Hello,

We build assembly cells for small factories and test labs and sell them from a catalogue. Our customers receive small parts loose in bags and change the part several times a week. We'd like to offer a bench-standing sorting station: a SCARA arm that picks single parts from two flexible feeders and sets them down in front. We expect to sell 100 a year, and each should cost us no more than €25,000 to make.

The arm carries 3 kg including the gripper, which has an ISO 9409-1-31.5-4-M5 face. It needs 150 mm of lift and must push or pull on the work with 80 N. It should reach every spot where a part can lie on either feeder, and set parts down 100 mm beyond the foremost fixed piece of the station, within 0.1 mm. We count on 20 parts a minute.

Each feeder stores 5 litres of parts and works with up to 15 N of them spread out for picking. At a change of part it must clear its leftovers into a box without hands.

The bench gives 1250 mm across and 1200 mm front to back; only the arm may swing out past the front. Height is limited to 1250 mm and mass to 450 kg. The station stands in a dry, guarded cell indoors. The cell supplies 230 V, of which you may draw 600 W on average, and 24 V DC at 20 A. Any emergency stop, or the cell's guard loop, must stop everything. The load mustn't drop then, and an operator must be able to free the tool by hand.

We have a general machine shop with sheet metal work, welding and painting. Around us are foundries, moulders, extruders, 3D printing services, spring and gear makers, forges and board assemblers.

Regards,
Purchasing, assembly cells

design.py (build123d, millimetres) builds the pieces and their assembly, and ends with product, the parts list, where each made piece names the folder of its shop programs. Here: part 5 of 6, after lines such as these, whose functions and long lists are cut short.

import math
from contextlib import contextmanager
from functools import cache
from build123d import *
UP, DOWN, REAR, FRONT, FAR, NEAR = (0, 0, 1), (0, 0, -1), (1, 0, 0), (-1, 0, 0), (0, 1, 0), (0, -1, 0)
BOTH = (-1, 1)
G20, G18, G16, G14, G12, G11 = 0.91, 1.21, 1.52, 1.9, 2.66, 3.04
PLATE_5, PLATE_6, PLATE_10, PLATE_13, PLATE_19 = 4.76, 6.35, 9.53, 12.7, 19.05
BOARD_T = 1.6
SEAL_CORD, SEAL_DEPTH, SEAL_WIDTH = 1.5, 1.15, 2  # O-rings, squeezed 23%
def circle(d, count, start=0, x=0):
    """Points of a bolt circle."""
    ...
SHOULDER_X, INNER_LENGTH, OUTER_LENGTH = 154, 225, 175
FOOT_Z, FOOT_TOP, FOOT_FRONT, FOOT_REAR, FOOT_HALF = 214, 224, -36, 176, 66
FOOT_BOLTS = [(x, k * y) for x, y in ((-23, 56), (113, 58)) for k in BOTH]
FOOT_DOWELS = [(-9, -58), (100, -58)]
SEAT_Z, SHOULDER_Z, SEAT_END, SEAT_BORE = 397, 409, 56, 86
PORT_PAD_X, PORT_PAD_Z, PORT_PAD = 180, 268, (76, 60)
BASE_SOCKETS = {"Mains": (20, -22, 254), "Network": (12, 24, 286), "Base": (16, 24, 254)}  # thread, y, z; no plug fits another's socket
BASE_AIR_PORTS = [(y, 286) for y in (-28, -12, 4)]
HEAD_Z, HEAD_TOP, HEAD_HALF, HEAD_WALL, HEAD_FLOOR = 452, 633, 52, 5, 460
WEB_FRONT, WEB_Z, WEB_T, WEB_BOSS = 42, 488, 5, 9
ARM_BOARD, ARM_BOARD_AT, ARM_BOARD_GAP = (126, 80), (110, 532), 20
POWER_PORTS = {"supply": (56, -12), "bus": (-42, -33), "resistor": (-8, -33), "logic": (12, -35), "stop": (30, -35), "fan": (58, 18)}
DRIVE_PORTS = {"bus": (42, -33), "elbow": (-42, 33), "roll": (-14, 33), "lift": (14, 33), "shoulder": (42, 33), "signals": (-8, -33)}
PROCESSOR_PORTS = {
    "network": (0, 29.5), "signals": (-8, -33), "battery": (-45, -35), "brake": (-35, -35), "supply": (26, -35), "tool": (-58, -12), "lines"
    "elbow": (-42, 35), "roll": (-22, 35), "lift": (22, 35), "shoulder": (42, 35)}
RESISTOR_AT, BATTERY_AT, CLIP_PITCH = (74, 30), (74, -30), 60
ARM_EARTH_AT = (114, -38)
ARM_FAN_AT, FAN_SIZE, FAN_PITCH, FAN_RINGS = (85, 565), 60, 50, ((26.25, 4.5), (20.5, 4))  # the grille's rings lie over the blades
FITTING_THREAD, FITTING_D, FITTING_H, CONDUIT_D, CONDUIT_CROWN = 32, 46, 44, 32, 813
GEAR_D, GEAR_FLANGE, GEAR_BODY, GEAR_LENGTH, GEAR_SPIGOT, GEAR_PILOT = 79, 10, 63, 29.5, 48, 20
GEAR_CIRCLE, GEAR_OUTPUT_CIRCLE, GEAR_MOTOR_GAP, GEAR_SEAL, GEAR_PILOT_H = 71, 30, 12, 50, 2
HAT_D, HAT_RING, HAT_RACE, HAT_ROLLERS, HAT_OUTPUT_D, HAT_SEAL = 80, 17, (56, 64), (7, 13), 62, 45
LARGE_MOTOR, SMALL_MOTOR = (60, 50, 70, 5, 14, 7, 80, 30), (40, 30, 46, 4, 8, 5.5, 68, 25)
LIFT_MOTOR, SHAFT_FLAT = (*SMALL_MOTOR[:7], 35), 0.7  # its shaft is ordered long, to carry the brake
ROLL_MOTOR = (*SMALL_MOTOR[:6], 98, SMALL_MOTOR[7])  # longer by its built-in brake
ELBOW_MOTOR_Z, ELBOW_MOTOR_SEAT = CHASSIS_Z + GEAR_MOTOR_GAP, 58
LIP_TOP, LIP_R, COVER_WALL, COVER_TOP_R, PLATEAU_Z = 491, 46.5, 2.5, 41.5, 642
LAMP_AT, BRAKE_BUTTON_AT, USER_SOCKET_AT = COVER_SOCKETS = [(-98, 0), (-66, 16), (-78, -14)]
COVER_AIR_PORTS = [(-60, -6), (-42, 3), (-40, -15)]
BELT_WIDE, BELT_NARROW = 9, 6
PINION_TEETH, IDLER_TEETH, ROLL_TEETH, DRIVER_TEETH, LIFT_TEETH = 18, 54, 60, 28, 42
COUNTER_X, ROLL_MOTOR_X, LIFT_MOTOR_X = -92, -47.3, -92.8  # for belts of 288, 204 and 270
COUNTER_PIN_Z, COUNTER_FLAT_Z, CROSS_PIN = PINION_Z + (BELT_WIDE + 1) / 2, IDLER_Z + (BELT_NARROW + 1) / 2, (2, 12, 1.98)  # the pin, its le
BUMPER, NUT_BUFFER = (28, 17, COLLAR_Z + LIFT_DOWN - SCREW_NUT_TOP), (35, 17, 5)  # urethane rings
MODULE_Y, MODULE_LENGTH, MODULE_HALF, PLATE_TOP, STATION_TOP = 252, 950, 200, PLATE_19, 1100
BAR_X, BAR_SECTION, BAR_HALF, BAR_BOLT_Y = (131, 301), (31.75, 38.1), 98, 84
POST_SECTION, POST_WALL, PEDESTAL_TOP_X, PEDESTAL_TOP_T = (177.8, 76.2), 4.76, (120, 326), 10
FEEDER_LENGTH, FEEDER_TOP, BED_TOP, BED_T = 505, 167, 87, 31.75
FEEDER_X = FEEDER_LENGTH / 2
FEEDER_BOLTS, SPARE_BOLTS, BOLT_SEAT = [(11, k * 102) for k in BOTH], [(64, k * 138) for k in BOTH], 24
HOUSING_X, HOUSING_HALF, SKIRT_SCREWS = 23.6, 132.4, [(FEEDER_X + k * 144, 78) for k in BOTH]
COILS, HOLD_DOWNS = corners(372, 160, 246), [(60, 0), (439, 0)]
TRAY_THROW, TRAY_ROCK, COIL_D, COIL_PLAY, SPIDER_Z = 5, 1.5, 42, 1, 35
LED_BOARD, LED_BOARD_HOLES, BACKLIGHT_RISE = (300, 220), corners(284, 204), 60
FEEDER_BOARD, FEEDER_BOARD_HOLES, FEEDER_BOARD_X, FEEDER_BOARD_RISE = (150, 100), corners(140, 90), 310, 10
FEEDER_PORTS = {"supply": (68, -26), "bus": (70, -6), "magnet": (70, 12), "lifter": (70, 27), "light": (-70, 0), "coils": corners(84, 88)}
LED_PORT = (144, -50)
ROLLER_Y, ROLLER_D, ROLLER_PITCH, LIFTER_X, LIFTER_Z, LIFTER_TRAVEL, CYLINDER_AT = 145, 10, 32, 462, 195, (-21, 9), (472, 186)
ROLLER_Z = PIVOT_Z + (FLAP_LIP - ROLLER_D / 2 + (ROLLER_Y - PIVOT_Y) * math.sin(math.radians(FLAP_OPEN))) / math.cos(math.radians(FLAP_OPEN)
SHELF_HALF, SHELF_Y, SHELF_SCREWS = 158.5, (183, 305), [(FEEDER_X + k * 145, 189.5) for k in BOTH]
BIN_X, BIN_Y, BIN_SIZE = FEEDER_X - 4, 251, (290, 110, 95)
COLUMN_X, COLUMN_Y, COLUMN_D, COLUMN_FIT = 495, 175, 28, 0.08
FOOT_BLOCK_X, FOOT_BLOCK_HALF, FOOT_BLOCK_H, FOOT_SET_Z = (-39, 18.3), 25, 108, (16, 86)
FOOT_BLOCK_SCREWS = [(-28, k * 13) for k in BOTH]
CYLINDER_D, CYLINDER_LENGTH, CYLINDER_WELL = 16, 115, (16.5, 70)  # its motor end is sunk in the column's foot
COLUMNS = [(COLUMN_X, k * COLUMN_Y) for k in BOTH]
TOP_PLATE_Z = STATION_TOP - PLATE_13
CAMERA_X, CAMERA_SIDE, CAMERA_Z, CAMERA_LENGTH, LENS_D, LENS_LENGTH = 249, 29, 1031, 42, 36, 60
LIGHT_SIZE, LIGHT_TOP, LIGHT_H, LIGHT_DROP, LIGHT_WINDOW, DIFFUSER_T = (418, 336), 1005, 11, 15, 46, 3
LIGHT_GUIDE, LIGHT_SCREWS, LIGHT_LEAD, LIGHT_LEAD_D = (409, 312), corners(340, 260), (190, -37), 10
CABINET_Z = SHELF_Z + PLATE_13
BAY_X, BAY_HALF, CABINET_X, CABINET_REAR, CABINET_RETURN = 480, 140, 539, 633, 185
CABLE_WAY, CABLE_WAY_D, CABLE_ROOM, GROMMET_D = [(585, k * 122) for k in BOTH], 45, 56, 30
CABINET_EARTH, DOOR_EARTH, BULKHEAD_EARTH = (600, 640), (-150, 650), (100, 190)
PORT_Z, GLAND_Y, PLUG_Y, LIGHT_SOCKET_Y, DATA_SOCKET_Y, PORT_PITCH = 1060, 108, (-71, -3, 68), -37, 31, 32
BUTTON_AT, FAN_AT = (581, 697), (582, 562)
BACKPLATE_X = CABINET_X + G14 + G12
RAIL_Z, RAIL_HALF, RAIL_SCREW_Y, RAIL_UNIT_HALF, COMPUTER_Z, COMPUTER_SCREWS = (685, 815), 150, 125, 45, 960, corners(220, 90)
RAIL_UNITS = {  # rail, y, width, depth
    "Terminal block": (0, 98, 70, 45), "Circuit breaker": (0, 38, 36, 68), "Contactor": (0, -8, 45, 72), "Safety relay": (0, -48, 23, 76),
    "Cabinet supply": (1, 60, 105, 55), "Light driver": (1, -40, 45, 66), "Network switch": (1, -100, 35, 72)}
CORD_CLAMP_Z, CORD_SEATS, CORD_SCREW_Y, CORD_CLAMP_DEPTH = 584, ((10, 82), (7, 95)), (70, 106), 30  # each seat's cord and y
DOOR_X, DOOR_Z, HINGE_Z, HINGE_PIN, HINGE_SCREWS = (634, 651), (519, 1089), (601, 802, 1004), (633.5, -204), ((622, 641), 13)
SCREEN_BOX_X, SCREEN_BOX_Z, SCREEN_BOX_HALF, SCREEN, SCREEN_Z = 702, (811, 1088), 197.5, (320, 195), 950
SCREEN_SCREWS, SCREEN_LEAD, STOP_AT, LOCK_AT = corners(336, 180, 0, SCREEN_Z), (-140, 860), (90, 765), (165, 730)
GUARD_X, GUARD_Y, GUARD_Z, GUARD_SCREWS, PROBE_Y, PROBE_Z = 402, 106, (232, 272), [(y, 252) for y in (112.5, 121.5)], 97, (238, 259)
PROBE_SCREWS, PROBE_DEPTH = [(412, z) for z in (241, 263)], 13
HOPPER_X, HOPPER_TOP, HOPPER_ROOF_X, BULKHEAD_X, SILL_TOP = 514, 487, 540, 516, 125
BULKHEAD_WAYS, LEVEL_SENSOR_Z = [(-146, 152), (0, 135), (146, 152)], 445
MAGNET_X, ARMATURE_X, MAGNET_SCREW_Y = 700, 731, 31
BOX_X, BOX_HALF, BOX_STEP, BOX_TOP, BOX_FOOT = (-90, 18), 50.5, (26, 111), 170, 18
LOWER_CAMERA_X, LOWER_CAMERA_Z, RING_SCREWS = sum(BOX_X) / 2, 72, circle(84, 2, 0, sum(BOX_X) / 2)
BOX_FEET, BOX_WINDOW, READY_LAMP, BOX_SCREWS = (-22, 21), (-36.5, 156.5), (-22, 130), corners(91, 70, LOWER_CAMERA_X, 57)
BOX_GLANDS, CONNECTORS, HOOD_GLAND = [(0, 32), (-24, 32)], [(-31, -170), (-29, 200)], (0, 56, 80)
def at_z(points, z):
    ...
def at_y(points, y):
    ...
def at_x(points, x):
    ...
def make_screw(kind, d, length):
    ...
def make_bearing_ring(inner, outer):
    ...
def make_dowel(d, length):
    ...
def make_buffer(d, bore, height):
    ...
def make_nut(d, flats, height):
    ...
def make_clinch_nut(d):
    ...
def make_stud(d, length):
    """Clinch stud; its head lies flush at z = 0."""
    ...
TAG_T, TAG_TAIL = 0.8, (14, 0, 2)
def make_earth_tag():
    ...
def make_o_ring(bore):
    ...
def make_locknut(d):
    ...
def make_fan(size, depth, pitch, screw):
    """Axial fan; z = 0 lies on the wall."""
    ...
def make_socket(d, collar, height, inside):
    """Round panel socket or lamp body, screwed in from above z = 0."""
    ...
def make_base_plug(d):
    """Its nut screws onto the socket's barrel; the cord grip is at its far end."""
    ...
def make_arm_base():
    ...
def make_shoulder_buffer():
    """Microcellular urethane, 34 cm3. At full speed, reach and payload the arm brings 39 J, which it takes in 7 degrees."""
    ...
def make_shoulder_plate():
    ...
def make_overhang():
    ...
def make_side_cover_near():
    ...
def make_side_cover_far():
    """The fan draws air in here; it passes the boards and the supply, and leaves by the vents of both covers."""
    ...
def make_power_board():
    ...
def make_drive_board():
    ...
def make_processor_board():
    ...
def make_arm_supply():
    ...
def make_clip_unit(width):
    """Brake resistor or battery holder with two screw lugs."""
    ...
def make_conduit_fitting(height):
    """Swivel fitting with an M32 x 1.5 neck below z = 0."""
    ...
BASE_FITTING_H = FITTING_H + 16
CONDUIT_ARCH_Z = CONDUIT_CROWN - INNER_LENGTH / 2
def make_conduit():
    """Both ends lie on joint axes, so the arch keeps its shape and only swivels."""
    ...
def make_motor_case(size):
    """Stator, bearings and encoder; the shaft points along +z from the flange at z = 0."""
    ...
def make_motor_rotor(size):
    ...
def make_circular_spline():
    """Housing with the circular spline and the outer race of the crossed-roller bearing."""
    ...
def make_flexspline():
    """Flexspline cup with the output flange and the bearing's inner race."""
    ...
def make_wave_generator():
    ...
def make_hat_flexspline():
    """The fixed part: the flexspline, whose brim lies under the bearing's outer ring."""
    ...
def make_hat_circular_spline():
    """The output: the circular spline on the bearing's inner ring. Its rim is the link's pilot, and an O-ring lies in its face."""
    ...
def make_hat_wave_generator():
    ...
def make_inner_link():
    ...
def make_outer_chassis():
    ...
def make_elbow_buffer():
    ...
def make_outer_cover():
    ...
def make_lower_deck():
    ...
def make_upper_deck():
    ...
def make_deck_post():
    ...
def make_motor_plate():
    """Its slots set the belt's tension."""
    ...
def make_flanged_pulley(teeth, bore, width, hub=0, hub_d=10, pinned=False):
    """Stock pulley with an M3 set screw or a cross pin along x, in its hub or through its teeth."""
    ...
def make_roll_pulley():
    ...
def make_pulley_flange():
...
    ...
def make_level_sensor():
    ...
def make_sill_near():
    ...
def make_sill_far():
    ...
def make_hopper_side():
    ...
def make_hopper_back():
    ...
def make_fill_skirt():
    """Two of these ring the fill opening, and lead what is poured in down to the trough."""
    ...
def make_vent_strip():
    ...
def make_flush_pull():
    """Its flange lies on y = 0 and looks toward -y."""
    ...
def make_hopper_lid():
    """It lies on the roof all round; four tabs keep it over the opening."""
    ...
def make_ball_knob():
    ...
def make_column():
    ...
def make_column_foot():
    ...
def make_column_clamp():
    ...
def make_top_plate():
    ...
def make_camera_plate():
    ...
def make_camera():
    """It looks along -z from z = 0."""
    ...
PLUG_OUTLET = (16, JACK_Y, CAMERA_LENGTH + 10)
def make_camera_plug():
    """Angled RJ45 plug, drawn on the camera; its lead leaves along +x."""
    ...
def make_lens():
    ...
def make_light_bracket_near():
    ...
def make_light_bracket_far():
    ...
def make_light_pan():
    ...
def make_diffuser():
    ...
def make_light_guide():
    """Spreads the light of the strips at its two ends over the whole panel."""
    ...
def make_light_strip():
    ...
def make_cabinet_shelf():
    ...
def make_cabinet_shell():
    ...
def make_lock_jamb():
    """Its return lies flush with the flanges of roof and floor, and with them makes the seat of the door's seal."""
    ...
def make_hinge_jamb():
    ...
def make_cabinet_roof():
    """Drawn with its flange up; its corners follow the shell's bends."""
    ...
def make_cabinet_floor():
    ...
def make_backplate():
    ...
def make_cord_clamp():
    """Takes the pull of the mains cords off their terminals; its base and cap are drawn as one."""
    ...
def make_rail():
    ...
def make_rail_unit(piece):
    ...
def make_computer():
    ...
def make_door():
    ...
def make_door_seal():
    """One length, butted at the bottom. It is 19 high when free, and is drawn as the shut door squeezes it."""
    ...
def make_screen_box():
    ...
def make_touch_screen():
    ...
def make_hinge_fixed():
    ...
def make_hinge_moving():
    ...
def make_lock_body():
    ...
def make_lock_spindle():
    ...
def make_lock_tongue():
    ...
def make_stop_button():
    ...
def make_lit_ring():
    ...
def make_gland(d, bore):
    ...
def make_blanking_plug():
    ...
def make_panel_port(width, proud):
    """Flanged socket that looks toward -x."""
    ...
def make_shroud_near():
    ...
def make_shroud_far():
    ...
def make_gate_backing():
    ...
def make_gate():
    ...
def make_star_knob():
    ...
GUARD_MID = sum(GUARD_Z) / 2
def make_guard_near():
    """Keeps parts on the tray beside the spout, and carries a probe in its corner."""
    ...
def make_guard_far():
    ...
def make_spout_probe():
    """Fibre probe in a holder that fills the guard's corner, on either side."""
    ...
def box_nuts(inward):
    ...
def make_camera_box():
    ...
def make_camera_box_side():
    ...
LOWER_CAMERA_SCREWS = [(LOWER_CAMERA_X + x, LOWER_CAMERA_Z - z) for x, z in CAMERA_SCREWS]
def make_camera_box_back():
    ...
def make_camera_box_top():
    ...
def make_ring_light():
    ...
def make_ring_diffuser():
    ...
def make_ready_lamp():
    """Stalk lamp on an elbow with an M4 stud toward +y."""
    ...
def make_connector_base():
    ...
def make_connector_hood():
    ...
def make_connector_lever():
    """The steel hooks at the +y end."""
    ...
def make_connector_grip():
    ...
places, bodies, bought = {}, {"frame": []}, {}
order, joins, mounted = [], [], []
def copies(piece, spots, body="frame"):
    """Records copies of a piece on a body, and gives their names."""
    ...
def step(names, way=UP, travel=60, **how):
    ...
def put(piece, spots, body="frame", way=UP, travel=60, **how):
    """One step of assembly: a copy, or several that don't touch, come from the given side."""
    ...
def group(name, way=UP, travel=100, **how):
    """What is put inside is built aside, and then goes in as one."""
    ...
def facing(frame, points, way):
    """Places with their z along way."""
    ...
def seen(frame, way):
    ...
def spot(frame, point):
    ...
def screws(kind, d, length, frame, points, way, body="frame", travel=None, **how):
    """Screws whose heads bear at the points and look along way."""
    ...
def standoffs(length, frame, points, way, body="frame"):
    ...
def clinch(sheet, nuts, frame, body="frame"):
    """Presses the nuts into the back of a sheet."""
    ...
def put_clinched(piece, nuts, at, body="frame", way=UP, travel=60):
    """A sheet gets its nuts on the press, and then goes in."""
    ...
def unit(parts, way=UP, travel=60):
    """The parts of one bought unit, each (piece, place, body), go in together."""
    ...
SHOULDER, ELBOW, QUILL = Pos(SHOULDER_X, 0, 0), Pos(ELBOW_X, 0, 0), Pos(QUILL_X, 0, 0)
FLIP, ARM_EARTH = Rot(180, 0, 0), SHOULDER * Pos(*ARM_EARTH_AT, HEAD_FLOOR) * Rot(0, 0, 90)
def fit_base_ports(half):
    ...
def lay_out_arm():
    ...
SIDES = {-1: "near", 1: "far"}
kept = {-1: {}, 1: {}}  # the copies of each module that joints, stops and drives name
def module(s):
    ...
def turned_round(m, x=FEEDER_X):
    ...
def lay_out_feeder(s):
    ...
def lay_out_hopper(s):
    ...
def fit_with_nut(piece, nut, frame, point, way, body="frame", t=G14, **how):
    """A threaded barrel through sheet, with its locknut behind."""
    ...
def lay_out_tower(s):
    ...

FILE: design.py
def lay_out_module(s):
    m, name, key = module(s), SIDES[s], kept[s]
    mounted.append(put("Base plate", m))
    feet = facing(m, at_z(COLUMNS, PLATE_TOP), UP)
    put("Column foot", feet, travel=10)
    screws("Countersunk", 6, 30, m, [(cx + x, cy + y, 0) for cx, cy in COLUMNS for x, y in FOOT_BLOCK_SCREWS], DOWN)
    key["columns"] = put("Column", feet, travel=120)
    screws("Countersunk", 10, 35, m, at_z(COLUMNS, 0), DOWN)
    for k in BOTH:
        screws("Set", 10, 10, m, [(COLUMN_X, k * (COLUMN_Y + COLUMN_D / 2 + 10), PLATE_TOP + z) for z in FOOT_SET_Z], (0, k, 0))
    outer = (turned_round(m) if s > 0 else m) * Pos(FEEDER_X, 0, PLATE_TOP)
    put("Bin shelf", outer, travel=10)
    shelf = put("Bin tray", outer * Pos(0, 0, PLATE_10), travel=10)
    screws("Button", 4, 20, m, [(x, s * y, PLATE_TOP + PLATE_10 + G18) for x, y in SHELF_SCREWS], UP)
    # To take the feeder out of the finished station: undo its four plugs and four bolts, take the supply connector's hood off,
    # raise its front by the handle until it clears the connector's levers, and draw it forward from under the spout.
    with group(f"feeder {name}", path=[[0, 0, 1], [-540, 0, 0]]):
        lay_out_feeder(s)
    for at in (m, m * Pos(FEEDER_LENGTH, 0, 0) * Rot(0, 0, 180)):
        screws("Cap", 6, 60, at, at_z(FEEDER_BOLTS, BED_TOP - BOLT_SEAT), UP, path=[[0, 0, 86], seen(at, (-10, 0, 0)), [0, 0, 120]])
    for lead, point in feeder_sockets(s).items():
        put(f"Feeder {lead} plug", facing(m, [point], (0, -s, 0)), way=(0, -s, 0), travel=20)
    lifter = f"lifter {name}"
    at = m * Pos(CYLINDER_AT[0], s * CYLINDER_AT[1], CYLINDER_Z)
    key["cylinder"] = unit([("Cylinder body", at, "frame"), ("Cylinder rod", at, lifter)], UP, 85)
    put(f"Lifter {name}", m, lifter)
    screws("Cap", 4, 8, at, [(0, 0, CYLINDER_RISE + G14)], UP, lifter)
    rollers = [(s * ROLLER_Y, ROLLER_Z - k * ROLLER_PITCH) for k in (0, 1)]
    key["roller"] = put("Lifter roller", facing(m, at_x(rollers, LIFTER_X), FRONT), lifter, FRONT, 7)[0]
    put("Jam nut M4", facing(m, at_x(rollers, LIFTER_X + G14), REAR), lifter, REAR, 60)
    lay_out_hopper(s)
    lay_out_tower(s)
    joins.append([put("Bin", m * Pos(BIN_X, s * BIN_Y, PLATE_TOP + PLATE_10 + G18), path=[[0, 0, 7.2], [0, s * 140, 0]]), shelf, "rests"])


def lay_out_lower_camera():
    here, back = Location(), BOX_STEP[0]
    with group("lower camera", UP, 30):
        box = put("Camera box", here)
        clinch(box, box_nuts(1), here)
        wall = put_clinched("Camera box side", box_nuts(-1), here, way=REAR, travel=20)
        joins.append([wall, box, "weld"])
        joins.append([put("Camera box top", here, travel=10), box, "weld"])  # TIG, ground flush
        for point in at_x(BOX_GLANDS, BOX_X[1]):
            fit_with_nut("Small gland", "Panel nut M12", here, point, REAR, t=G16)
        at = Pos(LOWER_CAMERA_X, 0, BOX_TOP - G11)
        step([copies(piece, [at])[0] for piece in ("Ring light", "Ring diffuser")], path=[[0, 0, -5], [0, 110, 0]])
        screws("Countersunk", 3, 8, here, at_z(RING_SCREWS, BOX_TOP), UP)
        put("Ready lamp", Pos(READY_LAMP[0], -BOX_HALF, READY_LAMP[1]), way=NEAR, travel=10)
        put("Nut M4", facing(here, at_y([READY_LAMP], G16 - BOX_HALF), FAR), way=FAR, travel=110)
        with group("lower camera back", FAR, 90):
            at = Pos(LOWER_CAMERA_X, 0, LOWER_CAMERA_Z) * FLIP
            camera = put("Camera", at)
            put("Lens", at, travel=10)
            joins.append([put("Camera plug", at, way=DOWN, travel=15), camera, "snap"])
            standoffs(10, here, at_y(LOWER_CAMERA_SCREWS, CAMERA_SIDE / 2), FAR)
            put("Camera box back", here, way=FAR, travel=60)
            screws("Button", 3, 6, here, at_y(LOWER_CAMERA_SCREWS, back), FAR)
        screws("Button", 3, 6, here, at_y(BOX_SCREWS, back), FAR)
    mounted.extend([box, wall])


def lay_out_station():
    here = Location()
    for s in BOTH:
        with group(f"module {SIDES[s]}", REAR, 1000):
            lay_out_module(s)
    with group("arm on pedestal", path=[[0, 0, 2], [-400, 0, 0]]):
        post = put("Pedestal post", Pos(sum(BAR_X) / 2, 0, PLATE_TOP + BAR_SECTION[1]))
        joins.extend([bar, post, "weld"] for bar in put("Pedestal bar", [Pos(x, 0, PLATE_TOP) for x in BAR_X], way=DOWN, travel=10))  # MIG fillets
        top = put("Pedestal top", Pos(0, 0, FOOT_Z - PEDESTAL_TOP_T), travel=10)
        joins.append([top, post, "weld"])
        joins.extend([pin, top, "press"] for pin in put("Dowel", facing(SHOULDER, at_z(FOOT_DOWELS, FOOT_Z - 7), UP), travel=12))
        with group("arm", UP, 20):
            lay_out_arm()
        screws("Cap", 8, 20, SHOULDER, at_z(FOOT_BOLTS, FOOT_Z - PEDESTAL_TOP_T), DOWN)
    screws("Cap", 10, 40, here, [(x, k * BAR_BOLT_Y, PLATE_TOP + BAR_SECTION[1] - 12) for x in BAR_X for k in BOTH], UP, travel=800)  # straight down past the arm
    fit_base_ports("plug")
    lay_out_lower_camera()
    for s, (x, y) in zip(BOTH, CONNECTORS):
        at = Pos(x, y, 0) * Rot(0, 0, 90 + 90 * s)
        ends = [(piece, at * Rot(0, 0, turn), "frame") for piece in ("Connector lever", "Connector grip") for turn in (0, 180)]
        mounted.append(unit([("Connector base", at, "frame"), ("Connector hood", at, "frame"), *ends], FRONT, 20)[0])
        put("Gland", facing(at, [HOOD_GLAND], FAR), way=(0, -s, 0), travel=12)


# ---------------------------------------------------------------- Cables

cables = []
GREY_LEAD, EARTH_LEAD, AIR_TUBE = "#c8c8c8 rubber", "#8fb820 plastic", "#5a8fd8 plastic"


def on(body, frame, *points):
    return [(body, Vector(spot(frame, p))) for p in points]


def cable(d, route, finish="black rubber", ease=32):
    """A lead along a route of corners, each rounded as widely as its legs allow."""
    points = [p for _, p in route]
    legs = [b - a for a, b in zip(points, points[1:])]
    room = [leg.length / (1.01 if k in (0, len(legs) - 1) else 2.02) for k, leg in enumerate(legs)]
    ways = [leg.normalized() for leg in legs]
    stations = [(route[0][0], points[0], ways[0])]
    for k, (body, corner) in enumerate(route[1:-1]):
        cut = min(ease, room[k], room[k + 1])
        stations += [(body, corner - ways[k] * cut, ways[k]), (body, corner + ways[k + 1] * cut, ways[k + 1])]
    stations.append((route[-1][0], points[-1], ways[-1]))
    stations = [s for s, after in zip(stations, stations[1:] + [None]) if not after or (after[1] - s[1]).length > 1.5]
    cables.append({"d": d, "finish": finish, "through": [[body, [round(v, 2) for v in p], [round(v, 3) for v in way]] for body, p, way in stations]})


def twin(route, d=1.4):
    """A red and a black core side by side."""
    for k, finish in zip(BOTH, ("black plastic", "#c02020 plastic")):
        cable(d, [(body, point + Vector(1, 1, 1) * 0.36 * d * k) for body, point in route], finish)


def through_conduit(lane):
    """One of seven wide lanes, or of six narrow ones between them, from the overhang over the arch into the outer cover."""
    x, y = ([(0, 0)] + circle(14, 6) + circle(20.6, 6, 30))[lane]
    r = (INNER_LENGTH / 2 + x) / math.cos(math.radians(15))
    arch = [(-INNER_LENGTH / 2 + r * math.cos(math.radians(a)), y, CONDUIT_ARCH_Z + r * math.sin(math.radians(a))) for a in range(15, 180, 30)]
    return (x, y), on("conduit", SHOULDER, *arch), (-x, y)


def lay_out_arm_cables():
    head, cover = lambda *p: on("frame", SHOULDER, *p), lambda *p: on("outer link", ELBOW, *p)
    (board_x, board_z), floor, lift = ARM_BOARD_AT, HEAD_FLOOR + 14, 6
    power, drive, processor = [{name: (board_x - math.copysign(1, y) * u, y, board_z + v) for name, (u, v) in ports.items()} for ports, y in (
        (POWER_PORTS, WEB_BOSS + BOARD_T + lift), (DRIVE_PORTS, -WEB_BOSS - BOARD_T - lift), (PROCESSOR_PORTS, -WEB_BOSS - 2 * BOARD_T - ARM_BOARD_GAP - lift))]
    off = lambda p, x=0, y=0, z=0: (p[0] + x, p[1] + y, p[2] + z)
    at_height = lambda p, z: (p[0], p[1], z)
    mains, network, lines = [(PORT_PAD_X - 14, y, z) for _, y, z in BASE_SOCKETS.values()]

    cable(7, head(mains, (138, mains[1], mains[2]), (138, -9, 370), (138, -9, floor), (23, -9, floor)))
    cable(3, head((23, -14, floor), (40, -14, floor), (ARM_EARTH_AT[0], -14, floor - 8)) + on("frame", ARM_EARTH, TAG_TAIL), EARTH_LEAD)
    cable(5, head(network, (146, network[1], network[2]), (146, 12, 380), (160, 0, 440), (160, 0, floor), (170, -20, floor + 8), (176, -41, 496), (176, -41, 577), (140, -40, 596), at_height(processor["network"], 598), off(processor["network"], z=10)), GREY_LEAD, 18)
    cable(4, head(lines, (134, lines[1], lines[2]), (140, 10, 370), (140, 10, floor), at_height(power["stop"], floor), power["stop"]))
    cable(5, head((23, 17, power["supply"][2]), power["supply"]))
    cable(5, head(power["bus"], at_height(power["bus"], floor + 6), at_height(drive["bus"], floor + 6), drive["bus"]))
    cable(4, head(power["logic"], at_height(power["logic"], floor + 8), at_height(processor["supply"], floor + 8), processor["supply"]))
    twin(head(power["resistor"], at_height(power["resistor"], 484), (*RESISTOR_AT, 484), (*RESISTOR_AT, HEAD_FLOOR + 16)), 2.4)
    twin(head(power["fan"], (38, 17, power["fan"][2]), (38, HEAD_HALF - 7, power["fan"][2]), (ARM_FAN_AT[0] - FAN_SIZE / 2, HEAD_HALF - 7, power["fan"][2])))
    twin(head(processor["battery"], at_height(processor["battery"], 484), (*BATTERY_AT, HEAD_FLOOR + 16)))
    cable(1, head(drive["signals"], at_height(drive["signals"], 483), at_height(processor["signals"], 483), processor["signals"]), GREY_LEAD)
    motor = (LARGE_MOTOR[0] / 2 + 6, 0, SEAT_Z - LARGE_MOTOR[6] + 17)
    cable(6, head(drive["shoulder"], off(drive["shoulder"], z=20), (160, -25, 580), (160, -25, floor + 10), (152, -11, floor - 6), (150, -11, motor[2]), motor), ease=20)
    cable(3, head(processor["shoulder"], at_height(processor["shoulder"], 583), (176, -35, 577), (176, -30, floor + 12), (126, -6, floor), (126, -6, motor[2] + 8), off(motor, z=8)), ease=14)

    ends = {"elbow": lambda x, y: [(x, y, 575), (21, 0, 552), (21, 0, ELBOW_MOTOR_Z + 66)],
            "roll": lambda x, y: [(x, y, 578), (-22, 21, 578), (ROLL_MOTOR_X + 8, 21, 578)],
            "lift": lambda x, y: [(x, y, 575), (-40, -27, 575), (LIFT_MOTOR_X + 8, -21, 575)]}
    for axis, lanes in (("elbow", (4, 9)), ("roll", (2, 7)), ("lift", (5, 11))):
        for d, lane, port, rise in zip((6, 3), lanes, (drive[axis], processor[axis]), (0, 6)):  # power, encoder
            (x, y), arch, out = through_conduit(lane)
            *way, plug = ends[axis](*out)
            way = [off(p, z=rise) for p in way]
            cable(d, head(port, at_height(port, 598 + rise), (x, y, 598 + rise)) + arch + cover(*way, off(plug, x=-rise, z=rise / 3)))
    (x, y), arch, (u, v) = through_conduit(0)
    cable(5, head(processor["tool"], (33, *processor["tool"][1:]), (33, -20, 596), (x, y, 604)) + arch + cover((u, v, PLATEAU_Z - 40), (*USER_SOCKET_AT, PLATEAU_Z - 40), (*USER_SOCKET_AT, PLATEAU_Z - 12)))
    (x, y), arch, (u, v) = through_conduit(10)
    fork = (-78, 8, PLATEAU_Z - 20)
    cable(3, head(processor["lines"], (39, *processor["lines"][1:]), (39, -14, 592), (x, y, 608)) + arch + cover((u, v, PLATEAU_Z - 32), (-44, 8, PLATEAU_Z - 32), (-62, 8, fork[2]), fork))
    (x, y), arch, (u, v) = through_conduit(12)
    brake = head(processor["brake"], at_height(processor["brake"], 484), (33, -34, 484), (33, -26, 590), (x, y, 610))
    cable(3, brake + arch + cover((u, v, 572), (-52, -30, 545), (-60, -30, 503), (LIFT_MOTOR_X + 15, -11, 496)))
    twin(cover((-56, -30, 524), (-50, -19, 524)))  # branches off to the roll motor's brake
    for x, y in (BRAKE_BUTTON_AT, (LAMP_AT[0] + 3, LAMP_AT[1])):
        twin(cover(fork, (x, y, fork[2]), (x, y, PLATEAU_Z - 13)))
    for d, lane, rise, (y0, z0), port in zip((4, 6, 4), (6, 1, 3), (-9, 0, 9), BASE_AIR_PORTS, COVER_AIR_PORTS):
        (x, y), arch, (u, v) = through_conduit(lane)
        tube = head((PORT_PAD_X - 10, y0, z0), (150, y0, z0), (130, rise, 380), (130, rise, floor - 4), (31, rise, floor - 4), (33, rise, 592), (x, y, 606))
        cable(d, tube + arch + cover((u, v, PLATEAU_Z - 42), (*port, PLATEAU_Z - 42), (*port, PLATEAU_Z - 10)), AIR_TUBE, 24)


def rail_end(piece, top, y=0):
    """A screw terminal at the top or the bottom of a unit on its rail."""
    rail, middle, _, _ = RAIL_UNITS[piece]
    return (BACKPLATE_X + 20, middle + y, RAIL_Z[rail] + (RAIL_UNIT_HALF if top else -RAIL_UNIT_HALF))


def into_cabinet(k, end_, lane=0):
    """From a grommet at the side of the bulkhead up to a terminal."""
    (x, way), (y, z) = CABLE_WAY[k > 0], BULKHEAD_WAYS[1 + k]
    beside = [(end_[0], k * 158, 620), (end_[0], k * 158, end_[2] - 24), (*end_[:2], end_[2] - 24)] if end_[2] > RAIL_Z[0] else [(*end_[:2], 618)]
    return [(x + lane, k * abs(y), z + lane / 2), (x + lane, way, 400), (x + lane, way, 600), *beside, end_]


def through_clamp(k, seat_, lane):
    """The same way for a mains cord, by its seat in the cord clamp."""
    x, y, z = rail_end("Terminal block", 0)
    first, second, third = into_cabinet(k, (x, y, z), lane)[:3]
    y = CORD_SEATS[seat_][1]
    return [first, second, (*third[:2], CABINET_Z + 18), (x, y, CORD_CLAMP_Z - 34), (x, y, z)]


def along_channel(s, lane):
    """Out of the gap between the base plates to the inner grommet of a module."""
    y, z = BULKHEAD_WAYS[1 - s]
    return [(400, -s * (MODULE_Y - 22 + lane), 8), (420, -s * 215, 60), (440, y, z + lane / 2)]


def lay_out_module_cables(s):
    m, name = module(s), SIDES[s]
    frame, door, light = [lambda *p, body=body: on(body, m, *p) for body in ("frame", f"door {name}", f"light {name}")]

    def link(d, a, b, rise, finish="black rubber"):
        cable(d, frame(a, (a[0], a[1], rise), (b[0], b[1], rise), b), finish)

    def over_hinge(y, z):
        """A hanging loop that lets the door swing."""
        return door((641, y, z), (641, y, z - 70)) + frame((618, y, z - 70), (618, y, z))

    low, high, upper = RAIL_Z[0] - 65, sum(RAIL_Z) / 2, RAIL_Z[1] + 67
    link(4, rail_end("Terminal block", 0, -30), rail_end("Circuit breaker", 0), low)
    link(4, rail_end("Circuit breaker", 1, -9), rail_end("Terminal block", 1, -32), high - 8)
    link(4, rail_end("Circuit breaker", 1, 9), rail_end("Cabinet supply", 0, -35), high + 8)
    link(4, rail_end("Cabinet supply", 0, 15), rail_end("Terminal block", 1), high + 8)
    link(5, rail_end("Terminal block", 1, -25), rail_end("Contactor", 1, 12), high - 3)
    link(3, rail_end("Safety relay", 1), rail_end("Contactor", 1, -12), high - 8)
    link(3, rail_end("Terminal block", 0, -22), rail_end("Safety relay", 0), low - 16)
    link(4, rail_end("Terminal block", 1, -16), rail_end("Safety relay", 1, 9), high + 14)
    link(3, rail_end("Terminal block", 1, 10), rail_end("Light driver", 0), high + 2)
    link(3, rail_end("Terminal block", 1, 18), rail_end("Network switch", 0), high + 12)
    computer = lambda y, top=False: (BACKPLATE_X + 25, y, COMPUTER_Z + (65 if top else -65))
    link(3, rail_end("Terminal block", 1, 28), computer(80), upper)
    link(5, rail_end("Network switch", 1), computer(-60), upper, GREY_LEAD)
    link(5, rail_end("Terminal block", 1, 32), computer(30), upper - 8, GREY_LEAD)  # RS-485, trigger and both probes
    link(3, rail_end("Light driver", 1, 14), computer(0), upper, GREY_LEAD)  # the three channels' control
    earth, key = rail_end("Terminal block", 1, 32), kept[s]
    cable(3, frame(earth, (*earth[:2], high), (CABINET_EARTH[0], 190, high)) + key["cabinet earth"], EARTH_LEAD)
    cable(3, key["door earth"] + door((644, DOOR_EARTH[0], 690)) + over_hinge(-168, 690) + frame((628, -120, high - 14), (628, earth[1], high - 14), (*earth[:2], high - 14), earth), EARTH_LEAD)
    cable(3, key["hopper earth"] + frame((BULKHEAD_X + 6, BULKHEAD_EARTH[0], 230), (CABLE_WAY[1][0], CABLE_WAY[1][1], 300), *into_cabinet(1, rail_end("Terminal block", 0, 32))[1:]), EARTH_LEAD)
    x, z = FAN_AT[0] + 17, FAN_AT[1] + 27
    twin(frame((x, G14 + 24 - MODULE_HALF, z), (x, 88, z), (BACKPLATE_X + 20, 88, low), rail_end("Terminal block", 0, -10)))
    cable(3, frame((BUTTON_AT[0], 24 - MODULE_HALF, BUTTON_AT[1]), (BUTTON_AT[0], -150, BUTTON_AT[1]), (BUTTON_AT[0], -150, high), (BACKPLATE_X + 20, -53, high), rail_end("Safety relay", 1, -5)))
    stop = door((DOOR_X[1] - 36, *STOP_AT), (600, *STOP_AT), (612, 40, high + 10), (641, -20, high + 10), (641, -120, 790))
    cable(4, stop + over_hinge(-170, 790) + frame((606, -150, high + 6), (BACKPLATE_X + 20, -43, high + 6), rail_end("Safety relay", 1, 5)))
    screen = door((SCREEN_BOX_X - 32, *SCREEN_LEAD), (638, *SCREEN_LEAD))
    cable(5, screen + over_hinge(-170, 875) + frame((BACKPLATE_X + 25, -85, upper), computer(-85)))

    for y, end_, d in ((DATA_SOCKET_Y, computer(DATA_SOCKET_Y, True), 5), (LIGHT_SOCKET_Y, rail_end("Light driver", 1), 4)):
        turn = [] if y > 0 else [(616, y, PORT_Z), (616, y, upper), (end_[0], y, upper)]
        cable(d, frame((BAY_X + 14, y, PORT_Z), *(turn or [(end_[0], y, PORT_Z)]), end_), GREY_LEAD)
    outlet = Vector(CAMERA_X, 0, CAMERA_Z) + Vector(PLUG_OUTLET)
    cable(5, frame(outlet, outlet + Vector(50, 0, 0), (420, DATA_SOCKET_Y, TOP_PLATE_Z - 4), (450, DATA_SOCKET_Y, PORT_Z), (BAY_X - 5, DATA_SOCKET_Y, PORT_Z)), GREY_LEAD)
    hole, y_out, under, over = CAMERA_X + LIGHT_LEAD[0], LIGHT_LEAD[1], LIGHT_TOP - 5.5, LIGHT_TOP + 6
    front, rear = (CAMERA_X + k * (LIGHT_SIZE[0] / 2 - G16 - 1.5) for k in BOTH)
    slack = [(hole, y_out, over), (hole, 120, over), (hole - 100, 120, over), (hole - 100, -80, over), (hole - 20, -80, over + 4)]
    cable(4, light((rear - 1, y_out, under), (hole, y_out, under), *slack) + frame((440, y_out, PORT_Z), (BAY_X - 14, y_out, PORT_Z)), GREY_LEAD)
    twin(light((rear, 149, under), (rear, 164, under), (front, 164, under), (front, 149, under)))

    port = lambda x, y: (FEEDER_BOARD_X + x, y, BED_TOP + FEEDER_BOARD_RISE + BOARD_T + 6)
    behind, (_, middle) = (FEEDER_LENGTH - HOUSING_X + BULKHEAD_X) / 2, BULKHEAD_WAYS[1]

    def feeder_lead(lead, d, lane, rise, *onward):
        """From the board to its socket; and from the plug round the feeder's rear corner, in the lane in front of the bulkhead."""
        start, (x, y, z), k = port(*FEEDER_PORTS[lead]), feeder_sockets(s)[lead], -s
        inside = [(*start[:2], z)] if z > 130 else [(start[0] + 20, start[1], z), (start[0] + 20, k * 52, z)]
        cable(d, frame(start, *inside, (x, k * 82, z), (x, y - k * 14, z)), ease=20)
        out, height = k * (202 + (x < 360) * 8), middle + rise
        cable(d, frame((x, y + k * 40, z), (x, out, z), (415, out, z), (452, k * (146 + lane), height), (behind + lane, k * (146 + lane), height), *onward), ease=20)

    for lead, d, rise, terminal in (("supply", 6, -4, rail_end("Contactor", 0, 12)), ("bus", 4, 4, rail_end("Terminal block", 0, 8))):
        z = middle + rise
        feeder_lead(lead, d, -3, rise, (behind - 3, s * 5, z), (540, s * 5, z), (540, s * 122, 150), *into_cabinet(s, terminal, rise)[1:])
    z = middle - 4
    feeder_lead("magnet", 4, 3, -4, (behind + 3, -s * 5, z), (536, -s * 5, z), (538, -s * 62, z), (620, -s * 62, 140), (630, -s * 10, 140), (MAGNET_X - 30, -s * 10, 140))
    (x, y), z = CYLINDER_AT, middle + 12
    feeder_lead("lifter", 3, 3, 12, (behind + 3, s * 146, z), (x, s * 146, z), (x, s * (y - CYLINDER_D / 2), z))
    for (x, y), (u, v) in zip(COILS, FEEDER_PORTS["coils"]):
        start = port(u, v)
        cable(3, frame(start, (start[0], y, start[2]), (x + math.copysign(COIL_D / 2, FEEDER_X - x), y, start[2])))  # between the spring's lowest turns
    start, (x, y) = port(*FEEDER_PORTS["light"]), LED_PORT
    top = BED_TOP + BACKLIGHT_RISE + BOARD_T + 2
    cable(3, frame(start, (start[0] - 22, 0, start[2]), (start[0] - 22, y, 132), (FEEDER_X + x + 22, y, 132), (FEEDER_X + x + 22, y, top), (FEEDER_X + x, y, top)))
    cable(3, frame((BULKHEAD_X + G14 + 14, 0, LEVEL_SENSOR_Z + 10), (BULKHEAD_X + G14 + 14, 0, LEVEL_SENSOR_Z + 24), (BULKHEAD_X + G14 + 14, 70, LEVEL_SENSOR_Z + 10), (CABLE_WAY[1][0], 110, LEVEL_SENSOR_Z), *into_cabinet(1, computer(100), -10)[2:]))
    for k in BOTH:
        probe = [(GUARD_X + G16 + PROBE_DEPTH, k * PROBE_Y, GUARD_MID), (436, k * 90, GUARD_MID), (490, k * 90, GUARD_MID), (500, k * 146, 215), (490, k * 146, 158)]
        cable(2, frame(*probe, *into_cabinet(k, rail_end("Terminal block", 0, 24), 12)), GREY_LEAD, 14)


def lay_out_cables():
    here = lambda *p: on("frame", Location(), *p)
    lay_out_arm_cables()
    for s, (x, y) in zip(BOTH, CONNECTORS):
        lay_out_module_cables(s)
        _, out, z = HOOD_GLAND
        lead = here((x, y - s * (out + 5), z), (x, y - s * (out + 50), z), (x + 50, s * 72, 34), (80, s * 30, 8))
        cable(10, lead + on("frame", module(s), *along_channel(s, -8), *through_clamp(-s, 0, -10)), GREY_LEAD)
    near, far = [lambda *p, s=s: on("frame", module(s), *p) for s in BOTH]
    for d, lane, terminal in ((4, -16, rail_end("Safety relay", 0, -6)), (5, -5, rail_end("Network switch", 0, 14))):
        y, z = BULKHEAD_WAYS[2]
        across = near((465, y, z + lane / 2)) + far((465, -y, z + lane / 2))
        cable(d, near(*into_cabinet(1, terminal, lane)[::-1]) + across + far(*into_cabinet(-1, terminal, lane)), GREY_LEAD)
    ways = through_clamp(1, 1, 0), into_cabinet(1, rail_end("Network switch", 0, 8), 8), into_cabinet(1, rail_end("Safety relay", 0, 6), 14)
    for d, lane, (_, y, z), way in zip((7, 5, 4), (0, 8, 14), BASE_SOCKETS.values(), ways):
        plug = here((SHOULDER_X + PORT_PAD_X + 40, y, z), (405 + lane, y, z), (405 + lane, y / 2 - 40, 170))
        cable(d, plug + near((430, 160, BULKHEAD_WAYS[2][1] + lane / 2), (470, 146, BULKHEAD_WAYS[2][1] + lane / 2), *way), GREY_LEAD)

    def from_box(gland, lane, rise, terminal):
        (y, z), x1 = BOX_GLANDS[gland], BOX_X[1]
        return here((x1 - 16, y, z), (x1 + 55, y, z), (x1 + 90, lane - 22, 8)) + near(*along_channel(-1, lane)[:2], (440, 146, 145 + rise), (CABLE_WAY[1][0], 146, 145 + rise), *into_cabinet(1, terminal, 4 - rise)[1:])

    outlet = Vector(spot(Pos(LOWER_CAMERA_X, 0, LOWER_CAMERA_Z) * FLIP, PLUG_OUTLET))
    cable(6, here(outlet, outlet + Vector(8, 0, 0)) + from_box(0, 22, 0, rail_end("Network switch", 0, -8)), GREY_LEAD)
    lights = from_box(1, 12, 6, rail_end("Light driver", 0, -12))
    cable(4, lights, GREY_LEAD)
    fork = lights[0][1]
    for start in ((LOWER_CAMERA_X + 40, 0, BOX_TOP - G11 - 19.4), (READY_LAMP[0], 6 - BOX_HALF, READY_LAMP[1])):
        twin(here(start, (start[0], start[1] * 0.75, start[2] - 6), (fork.X - 8, fork.Y, 60), (fork.X - 8, fork.Y, fork.Z), fork))


if __name__ == "__main__":
    lay_out_station()
    lay_out_cables()
    assembly = Compound(children=[
        *[at * make_base_plate() for at in places["Base plate"]],  # Base plate
        *[at * make_column_foot() for at in places["Column foot"]],  # Column foot
        *[at * make_column() for at in places["Column"]],  # Column
        *[at * make_feeder_bed() for at in places["Feeder bed"]],  # Feeder bed
        *[at * make_feeder_block() for at in places["Feeder block"]],  # Feeder block
        *[at * make_rubber_mount() for at in places["Rubber mount"]],  # Rubber mount
        *[at * make_feeder_handle() for at in places["Feeder handle"]],  # Feeder handle
        *[at * make_coil_magnet() for at in places["Coil magnet"]],  # Coil magnet
        *[at * make_coil_mover() for at in places["Coil mover"]],  # Coil mover
        *[at * make_tray_spring() for at in places["Tray spring"]],  # Tray spring
        *[at * make_spring_shim() for at in places["Spring shim"]],  # Spring shim
        *[at * make_hold_down_spring() for at in places["Hold-down spring"]],  # Hold-down spring
        *[at * make_spring_eye() for at in places["Spring eye"]],  # Spring eye
        *[at * make_feeder_board() for at in places["Feeder board"]],  # Feeder board
        *[at * make_led_board() for at in places["LED board"]],  # LED board
        *[at * make_feeder_wall() for at in places["Feeder wall"]],  # Feeder wall
        *[at * make_clinch_nut(3) for at in places["Clinch nut M3"]],  # Clinch nut M3
        *[at * make_feeder_front() for at in places["Feeder front"]],  # Feeder front
        *[at * make_feeder_back() for at in places["Feeder back"]],  # Feeder back
        *[at * make_socket_wall_near() for at in places["Socket wall near"]],  # Socket wall near
        *[at * make_socket_wall_far() for at in places["Socket wall far"]],  # Socket wall far
        *[at * make_socket(12, 15, 14, 14) for at in places["Feeder supply socket"]],  # Feeder supply socket
        *[at * make_socket(12, 15, 14, 14) for at in places["Feeder bus socket"]],  # Feeder bus socket
        *[at * make_socket(12, 15, 14, 14) for at in places["Feeder magnet socket"]],  # Feeder magnet socket
        *[at * make_socket(12, 15, 14, 14) for at in places["Feeder lifter socket"]],  # Feeder lifter socket
        *[at * make_base_plug(12) for at in places["Feeder supply plug"]],  # Feeder supply plug
        *[at * make_base_plug(12) for at in places["Feeder bus plug"]],  # Feeder bus plug
        *[at * make_base_plug(12) for at in places["Feeder magnet plug"]],  # Feeder magnet plug
        *[at * make_base_plug(12) for at in places["Feeder lifter plug"]],  # Feeder lifter plug
        *[at * make_chute() for at in places["Chute"]],  # Chute
        *[at * make_tray_carrier() for at in places["Tray carrier"]],  # Tray carrier
        *[at * make_tray_floor() for at in places["Tray floor"]],  # Tray floor
        *[at * make_tray_front() for at in places["Tray front"]],  # Tray front
        *[at * make_tray_rear() for at in places["Tray rear"]],  # Tray rear
        *[at * make_tray_wall() for at in places["Tray wall"]],  # Tray wall
        *[at * make_flap_lug() for at in places["Flap lug"]],  # Flap lug
        *[at * make_spring_post() for at in places["Spring post"]],  # Spring post
        *[at * make_flap_near() for at in places["Flap near"]],  # Flap near
        *[at * make_flap_plate() for at in places["Flap plate"]],  # Flap plate
        *[at * make_stud(3, 8) for at in places["Flap stud"]],  # Flap stud
        *[at * make_flap_rib() for at in places["Flap rib"]],  # Flap rib
        *[at * make_flap_pivot() for at in places["Flap pivot"]],  # Flap pivot
        *[at * make_nut(4, 7, 2) for at in places["Jam nut M4"]],  # Jam nut M4
        *[at * make_flap_spring() for at in places["Flap spring"]],  # Flap spring
        *[at * make_cylinder_body() for at in places["Cylinder body"]],  # Cylinder body
        *[at * make_cylinder_rod() for at in places["Cylinder rod"]],  # Cylinder rod
        *[at * make_lifter_near() for at in places["Lifter near"]],  # Lifter near
        *[at * make_lifter_roller() for at in places["Lifter roller"]],  # Lifter roller
        *[at * make_vibrator_mass() for at in places["Vibrator mass"]],  # Vibrator mass
        *[at * make_vibrator_foot() for at in places["Vibrator foot"]],  # Vibrator foot
        *[at * make_magnet_coil() for at in places["Magnet coil"]],  # Magnet coil
        *[at * make_magnet_armature() for at in places["Magnet armature"]],  # Magnet armature
        *[at * make_vibrator_beam() for at in places["Vibrator beam"]],  # Vibrator beam

        *[at * make_vibrator_leaf() for at in places["Vibrator leaf"]],  # Vibrator leaf
        *[at * make_leaf_clamp() for at in places["Leaf clamp"]],  # Leaf clamp
        *[at * make_hopper_bulkhead() for at in places["Hopper bulkhead"]],  # Hopper bulkhead
        *[at * make_clinch_nut(4) for at in places["Clinch nut M4"]],  # Clinch nut M4
        *[at * make_stud(4, 10) for at in places["Earth stud"]],  # Earth stud
        *[at * make_earth_tag() for at in places["Earth tag"]],  # Earth tag
        *[at * make_nut(4, 7, 3.2) for at in places["Nut M4"]],  # Nut M4
        *[at * make_grommet(GROMMET_D, G14) for at in places["Grommet"]],  # Grommet
        *[at * make_level_sensor() for at in places["Level sensor"]],  # Level sensor
        *[at * make_trough() for at in places["Trough"]],  # Trough
        *[at * make_trough_baffle() for at in places["Trough baffle"]],  # Trough baffle
        *[at * make_sill_near() for at in places["Sill near"]],  # Sill near
        *[at * make_sill_far() for at in places["Sill far"]],  # Sill far
        *[at * make_hopper_back() for at in places["Hopper back"]],  # Hopper back
        *[at * make_fill_skirt() for at in places["Fill skirt"]],  # Fill skirt
        *[at * make_hopper_side() for at in places["Hopper side"]],  # Hopper side
        *[at * make_flush_pull() for at in places["Flush pull"]],  # Flush pull
        *[at * make_vent_strip() for at in places["Vent strip"]],  # Vent strip
        *[at * make_hopper_lid() for at in places["Hopper lid"]],  # Hopper lid
        *[at * make_ball_knob() for at in places["Ball knob"]],  # Ball knob
        *[at * make_cabinet_shelf() for at in places["Cabinet shelf"]],  # Cabinet shelf
        *[at * make_column_clamp() for at in places["Column clamp"]],  # Column clamp
        *[at * make_cabinet_shell() for at in places["Cabinet shell"]],  # Cabinet shell
        *[at * make_cabinet_floor() for at in places["Cabinet floor"]],  # Cabinet floor
        *[at * make_cabinet_roof() for at in places["Cabinet roof"]],  # Cabinet roof
        *[at * make_hinge_jamb() for at in places["Hinge jamb"]],  # Hinge jamb
        *[at * make_lock_jamb() for at in places["Lock jamb"]],  # Lock jamb
        *[at * make_grommet(CABLE_WAY_D, G11) for at in places["Large grommet"]],  # Large grommet
        *[at * make_gland(20, 12) for at in places["Gland"]],  # Gland
        *[at * make_locknut(20) for at in places["Gland nut"]],  # Gland nut
        *[at * make_blanking_plug() for at in places["Blanking plug"]],  # Blanking plug
        *[at * make_panel_port(14, 14) for at in places["Light socket"]],  # Light socket
        *[at * make_panel_port(16, 5) for at in places["Data socket"]],  # Data socket
        *[at * make_fan(FAN_SIZE, 25, FAN_PITCH, 3) for at in places["Cabinet fan"]],  # Cabinet fan
        *[at * make_backplate() for at in places["Backplate"]],  # Backplate
        *[at * make_rail() for at in places["Rail"]],  # Rail
        *[at * make_rail_unit("Terminal block") for at in places["Terminal block"]],  # Terminal block
        *[at * make_rail_unit("Circuit breaker") for at in places["Circuit breaker"]],  # Circuit breaker
        *[at * make_rail_unit("Contactor") for at in places["Contactor"]],  # Contactor
        *[at * make_rail_unit("Safety relay") for at in places["Safety relay"]],  # Safety relay
        *[at * make_rail_unit("Cabinet supply") for at in places["Cabinet supply"]],  # Cabinet supply
        *[at * make_rail_unit("Light driver") for at in places["Light driver"]],  # Light driver
        *[at * make_rail_unit("Network switch") for at in places["Network switch"]],  # Network switch
        *[at * make_cord_clamp() for at in places["Cord clamp"]],  # Cord clamp
        *[at * make_computer() for at in places["Computer"]],  # Computer
        *[at * make_push_button(19, 22, 2.5, 24) for at in places["Power button"]],  # Power button
        *[at * make_lit_ring() for at in places["Power button ring"]],  # Power button ring
        *[at * make_locknut(19) for at in places["Barrel nut"]],  # Barrel nut
        *[at * make_shroud_near() for at in places["Shroud near"]],  # Shroud near
        *[at * make_gate_backing() for at in places["Gate backing"]],  # Gate backing
        *[at * make_guard_near() for at in places["Guard near"]],  # Guard near
        *[at * make_spout_probe() for at in places["Spout probe"]],  # Spout probe
        *[at * make_nut(3, 5.5, 2.4) for at in places["Nut M3"]],  # Nut M3
        *[at * make_guard_far() for at in places["Guard far"]],  # Guard far
        *[at * make_gate() for at in places["Gate"]],  # Gate
        *[at * make_star_knob() for at in places["Star knob"]],  # Star knob
        *[at * make_light_pan() for at in places["Light pan"]],  # Light pan
        *[at * make_grommet(LIGHT_LEAD_D, G16) for at in places["Small grommet"]],  # Small grommet
        *[at * make_light_strip() for at in places["Light strip"]],  # Light strip
        *[at * make_light_guide() for at in places["Light guide"]],  # Light guide
        *[at * make_diffuser() for at in places["Diffuser"]],  # Diffuser
        *[at * make_light_bracket_near() for at in places["Light bracket near"]],  # Light bracket near
        *[at * make_clinch_nut(5) for at in places["Clinch nut M5"]],  # Clinch nut M5
        *[at * make_light_bracket_far() for at in places["Light bracket far"]],  # Light bracket far
        *[at * make_top_plate() for at in places["Top plate"]],  # Top plate
        *[at * make_camera_plate() for at in places["Camera plate"]],  # Camera plate
        *[at * make_camera() for at in places["Camera"]],  # Camera
        *[at * make_lens() for at in places["Lens"]],  # Lens
        *[at * make_camera_plug() for at in places["Camera plug"]],  # Camera plug
        *[at * make_door() for at in places["Door"]],  # Door
        *[at * make_door_seal() for at in places["Door seal"]],  # Door seal
        *[at * make_screen_box() for at in places["Screen box"]],  # Screen box
        *[at * make_touch_screen() for at in places["Touch screen"]],  # Touch screen
        *[at * make_stop_button() for at in places["Stop button"]],  # Stop button
        *[at * make_locknut(22) for at in places["Stop nut"]],  # Stop nut
        *[at * make_lock_body() for at in places["Lock body"]],  # Lock body
        *[at * make_lock_spindle() for at in places["Lock spindle"]],  # Lock spindle
        *[at * make_lock_tongue() for at in places["Lock tongue"]],  # Lock tongue
        *[at * make_hinge_fixed() for at in places["Hinge fixed"]],  # Hinge fixed
        *[at * make_hinge_moving() for at in places["Hinge moving"]],  # Hinge moving
        *[at * make_bin_shelf() for at in places["Bin shelf"]],  # Bin shelf
        *[at * make_bin_tray() for at in places["Bin tray"]],  # Bin tray
        *[at * make_bin() for at in places["Bin"]],  # Bin
        *[at * make_flap_far() for at in places["Flap far"]],  # Flap far
        *[at * make_lifter_far() for at in places["Lifter far"]],  # Lifter far
        *[at * make_shroud_far() for at in places["Shroud far"]],  # Shroud far
        *[at * make_pedestal_post() for at in places["Pedestal post"]],  # Pedestal post
        *[at * make_pedestal_bar() for at in places["Pedestal bar"]],  # Pedestal bar
        *[at * make_pedestal_top() for at in places["Pedestal top"]],  # Pedestal top
        *[at * make_dowel(6, 12) for at in places["Dowel"]],  # Dowel
        *[at * make_arm_base() for at in places["Arm base"]],  # Arm base
        *[at * make_shoulder_plate() for at in places["Shoulder plate"]],  # Shoulder plate
        *[at * make_o_ring(GEAR_SEAL) for at in places["Reducer seal"]],  # Reducer seal
        *[at * make_motor_case(LARGE_MOTOR) for at in places["Shoulder motor case"]],  # Shoulder motor case
        *[at * make_motor_rotor(LARGE_MOTOR) for at in places["Shoulder motor rotor"]],  # Shoulder motor rotor
        *[at * make_hat_circular_spline() for at in places["Shoulder circular spline"]],  # Shoulder circular spline
        *[at * make_hat_flexspline() for at in places["Shoulder flexspline"]],  # Shoulder flexspline
        *[at * make_hat_wave_generator() for at in places["Shoulder wave generator"]],  # Shoulder wave generator
        *[at * make_o_ring(HAT_SEAL) for at in places["Shoulder seal"]],  # Shoulder seal
        *[at * make_inner_link() for at in places["Inner link"]],  # Inner link
        *[at * make_o_ring(GEAR_PILOT - 2 * SEAL_CORD) for at in places["Output seal"]],  # Output seal
        *[at * make_outer_chassis() for at in places["Outer chassis"]],  # Outer chassis
        *[at * make_elbow_buffer() for at in places["Elbow buffer"]],  # Elbow buffer
        *[at * make_o_ring(SMALL_MOTOR[1]) for at in places["Motor seal"]],  # Motor seal
        *[at * make_motor_case(SMALL_MOTOR) for at in places["Servo motor case"]],  # Servo motor case
        *[at * make_motor_rotor(SMALL_MOTOR) for at in places["Servo motor rotor"]],  # Servo motor rotor
        *[at * make_circular_spline() for at in places["Elbow circular spline"]],  # Elbow circular spline
        *[at * make_flexspline() for at in places["Elbow flexspline"]],  # Elbow flexspline
        *[at * make_wave_generator() for at in places["Elbow wave generator"]],  # Elbow wave generator
        *[at * make_spline_housing() for at in places["Spline nut housing"]],  # Spline nut housing
        *[at * make_spline_nut() for at in places["Spline nut"]],  # Spline nut
        *[at * make_buffer(*NUT_BUFFER) for at in places["Nut buffer"]],  # Nut buffer
        *[at * make_pulley_flange() for at in places["Pulley flange"]],  # Pulley flange
        *[at * make_roll_pulley() for at in places["Roll pulley"]],  # Roll pulley
        *[at * make_countershaft() for at in places["Countershaft"]],  # Countershaft
        *[at * make_flanged_pulley(PINION_TEETH, 8, BELT_WIDE + 1, 2, pinned=True) for at in places["Pinion pulley"]],  # Pinion pulley
        *[at * make_dowel(*CROSS_PIN[:2]) for at in places["Cross pin"]],  # Cross pin
        *[at * make_flanged_pulley(IDLER_TEETH, 10, BELT_NARROW + 1) for at in places["Idler pulley"]],  # Idler pulley
        *[at * make_bearing_ring(8, 10.6) for at in places["Bearing inner ring"]],  # Bearing inner ring
        *[at * make_bearing_ring(11, 16) for at in places["Bearing outer ring"]],  # Bearing outer ring
        *[at * make_belt(COUNTER_X, PINION_TEETH, -OUTER_LENGTH, ROLL_TEETH, BELT_WIDE) for at in places["Roll belt"]],  # Roll belt
        *[at * make_lower_deck() for at in places["Lower deck"]],  # Lower deck
        *[at * make_belt_tensioner() for at in places["Belt tensioner"]],  # Belt tensioner
        *[at * make_motor_plate() for at in places["Motor plate"]],  # Motor plate
        *[at * make_flanged_pulley(PINION_TEETH, 8, BELT_NARROW + 1, 7, 16) for at in places["Motor pulley"]],  # Motor pulley
        *[at * make_belt(ROLL_MOTOR_X, PINION_TEETH, COUNTER_X, IDLER_TEETH, BELT_NARROW) for at in places["First belt"]],  # First belt
        *[at * make_deck_post() for at in places["Deck post"]],  # Deck post
        *[at * make_upper_deck() for at in places["Upper deck"]],  # Upper deck
        *[at * make_screw_housing() for at in places["Screw nut housing"]],  # Screw nut housing
        *[at * make_screw_nut() for at in places["Screw nut"]],  # Screw nut
        *[at * make_quill() for at in places["Quill"]],  # Quill
        *[at * make_lift_pulley() for at in places["Lift pulley"]],  # Lift pulley
        *[at * make_motor_case(LIFT_MOTOR) for at in places["Lift motor case"]],  # Lift motor case
        *[at * make_motor_rotor(LIFT_MOTOR) for at in places["Lift motor rotor"]],  # Lift motor rotor
        *[at * make_motor_case(ROLL_MOTOR) for at in places["Roll motor case"]],  # Roll motor case
        *[at * make_motor_rotor(ROLL_MOTOR) for at in places["Roll motor rotor"]],  # Roll motor rotor
        *[at * make_flanged_pulley(DRIVER_TEETH, 8, BELT_WIDE + 1, 7, 18) for at in places["Driver pulley"]],  # Driver pulley
        *[at * make_belt(LIFT_MOTOR_X, DRIVER_TEETH, -OUTER_LENGTH, LIFT_TEETH, BELT_WIDE) for at in places["Lift belt"]],  # Lift belt
        *[at * make_brake_body() for at in places["Brake body"]],  # Brake body
        *[at * make_brake_rotor() for at in places["Brake rotor"]],  # Brake rotor
        *[at * make_buffer(*BUMPER) for at in places["Quill bumper"]],  # Quill bumper
        *[at * make_quill_collar() for at in places["Quill collar"]],  # Quill collar
        *[at * make_quill_ring() for at in places["Quill ring"]],  # Quill ring
        *[at * make_tool_flange() for at in places["Tool flange"]],  # Tool flange
        *[at * make_tool_clamp() for at in places["Tool clamp"]],  # Tool clamp
        *[at * make_overhang() for at in places["Overhang"]],  # Overhang
        *[at * make_shoulder_buffer() for at in places["Shoulder buffer"]],  # Shoulder buffer
        *[at * make_arm_supply() for at in places["Arm supply"]],  # Arm supply
        *[at * make_clip_unit(20) for at in places["Brake resistor"]],  # Brake resistor
        *[at * make_clip_unit(18) for at in places["Encoder battery"]],  # Encoder battery
        *[at * make_power_board() for at in places["Power board"]],  # Power board
        *[at * make_drive_board() for at in places["Drive board"]],  # Drive board
        *[at * make_processor_board() for at in places["Processor board"]],  # Processor board
        *[at * make_socket(16, 20, 14, 14) for at in places["Base socket"]],  # Base socket
        *[at * make_socket(20, 25, 14, 14) for at in places["Mains socket"]],  # Mains socket
        *[at * make_socket(12, 15, 14, 14) for at in places["Network socket"]],  # Network socket
        *[at * make_socket(10, 13, 8, 10) for at in places["Air fitting"]],  # Air fitting
        *[at * make_outer_cover() for at in places["Outer cover"]],  # Outer cover
        *[at * make_push_button(12, 18, 5, 14) for at in places["Lamp base"]],  # Lamp base
        *[at * make_lamp_lens() for at in places["Lamp lens"]],  # Lamp lens
        *[at * make_push_button(12, 14, 5, 14) for at in places["Brake button"]],  # Brake button
        *[at * make_socket(12, 17, 3.5, 12) for at in places["User socket"]],  # User socket
        *[at * make_locknut(12) for at in places["Panel nut M12"]],  # Panel nut M12
        *[at * make_locknut(10) for at in places["Panel nut M10"]],  # Panel nut M10
        *[at * make_conduit_fitting(FITTING_H) for at in places["Elbow fitting"]],  # Elbow fitting
        *[at * make_conduit() for at in places["Conduit"]],  # Conduit
        *[at * make_conduit_fitting(BASE_FITTING_H) for at in places["Shoulder fitting"]],  # Shoulder fitting
        *[at * make_locknut(FITTING_THREAD) for at in places["Conduit nut"]],  # Conduit nut
        *[at * make_side_cover_near() for at in places["Side cover near"]],  # Side cover near
        *[at * make_side_cover_far() for at in places["Side cover far"]],  # Side cover far
        *[at * make_fan(FAN_SIZE, 10, FAN_PITCH, 3) for at in places["Arm fan"]],  # Arm fan
        *[at * make_base_plug(16) for at in places["Base plug"]],  # Base plug
        *[at * make_base_plug(20) for at in places["Mains plug"]],  # Mains plug
        *[at * make_base_plug(12) for at in places["Network plug"]],  # Network plug
        *[at * make_camera_box() for at in places["Camera box"]],  # Camera box
        *[at * make_camera_box_side() for at in places["Camera box side"]],  # Camera box side
        *[at * make_camera_box_top() for at in places["Camera box top"]],  # Camera box top
        *[at * make_gland(12, 6.5) for at in places["Small gland"]],  # Small gland
        *[at * make_ring_light() for at in places["Ring light"]],  # Ring light
        *[at * make_ring_diffuser() for at in places["Ring diffuser"]],  # Ring diffuser
        *[at * make_ready_lamp() for at in places["Ready lamp"]],  # Ready lamp
        *[at * make_camera_box_back() for at in places["Camera box back"]],  # Camera box back
        *[at * make_connector_base() for at in places["Connector base"]],  # Connector base
        *[at * make_connector_hood() for at in places["Connector hood"]],  # Connector hood
        *[at * make_connector_lever() for at in places["Connector lever"]],  # Connector lever
        *[at * make_connector_grip() for at in places["Connector grip"]],  # Connector grip
        *[at * make_screw("Button", 3, 12) for at in places["Button screw M3x12"]],  # Button screw M3x12
        *[at * make_screw("Button", 3, 6) for at in places["Button screw M3x6"]],  # Button screw M3x6
        *[at * make_screw("Button", 3, 8) for at in places["Button screw M3x8"]],  # Button screw M3x8
        *[at * make_screw("Button", 4, 10) for at in places["Button screw M4x10"]],  # Button screw M4x10
        *[at * make_screw("Button", 4, 12) for at in places["Button screw M4x12"]],  # Button screw M4x12
        *[at * make_screw("Button", 4, 20) for at in places["Button screw M4x20"]],  # Button screw M4x20
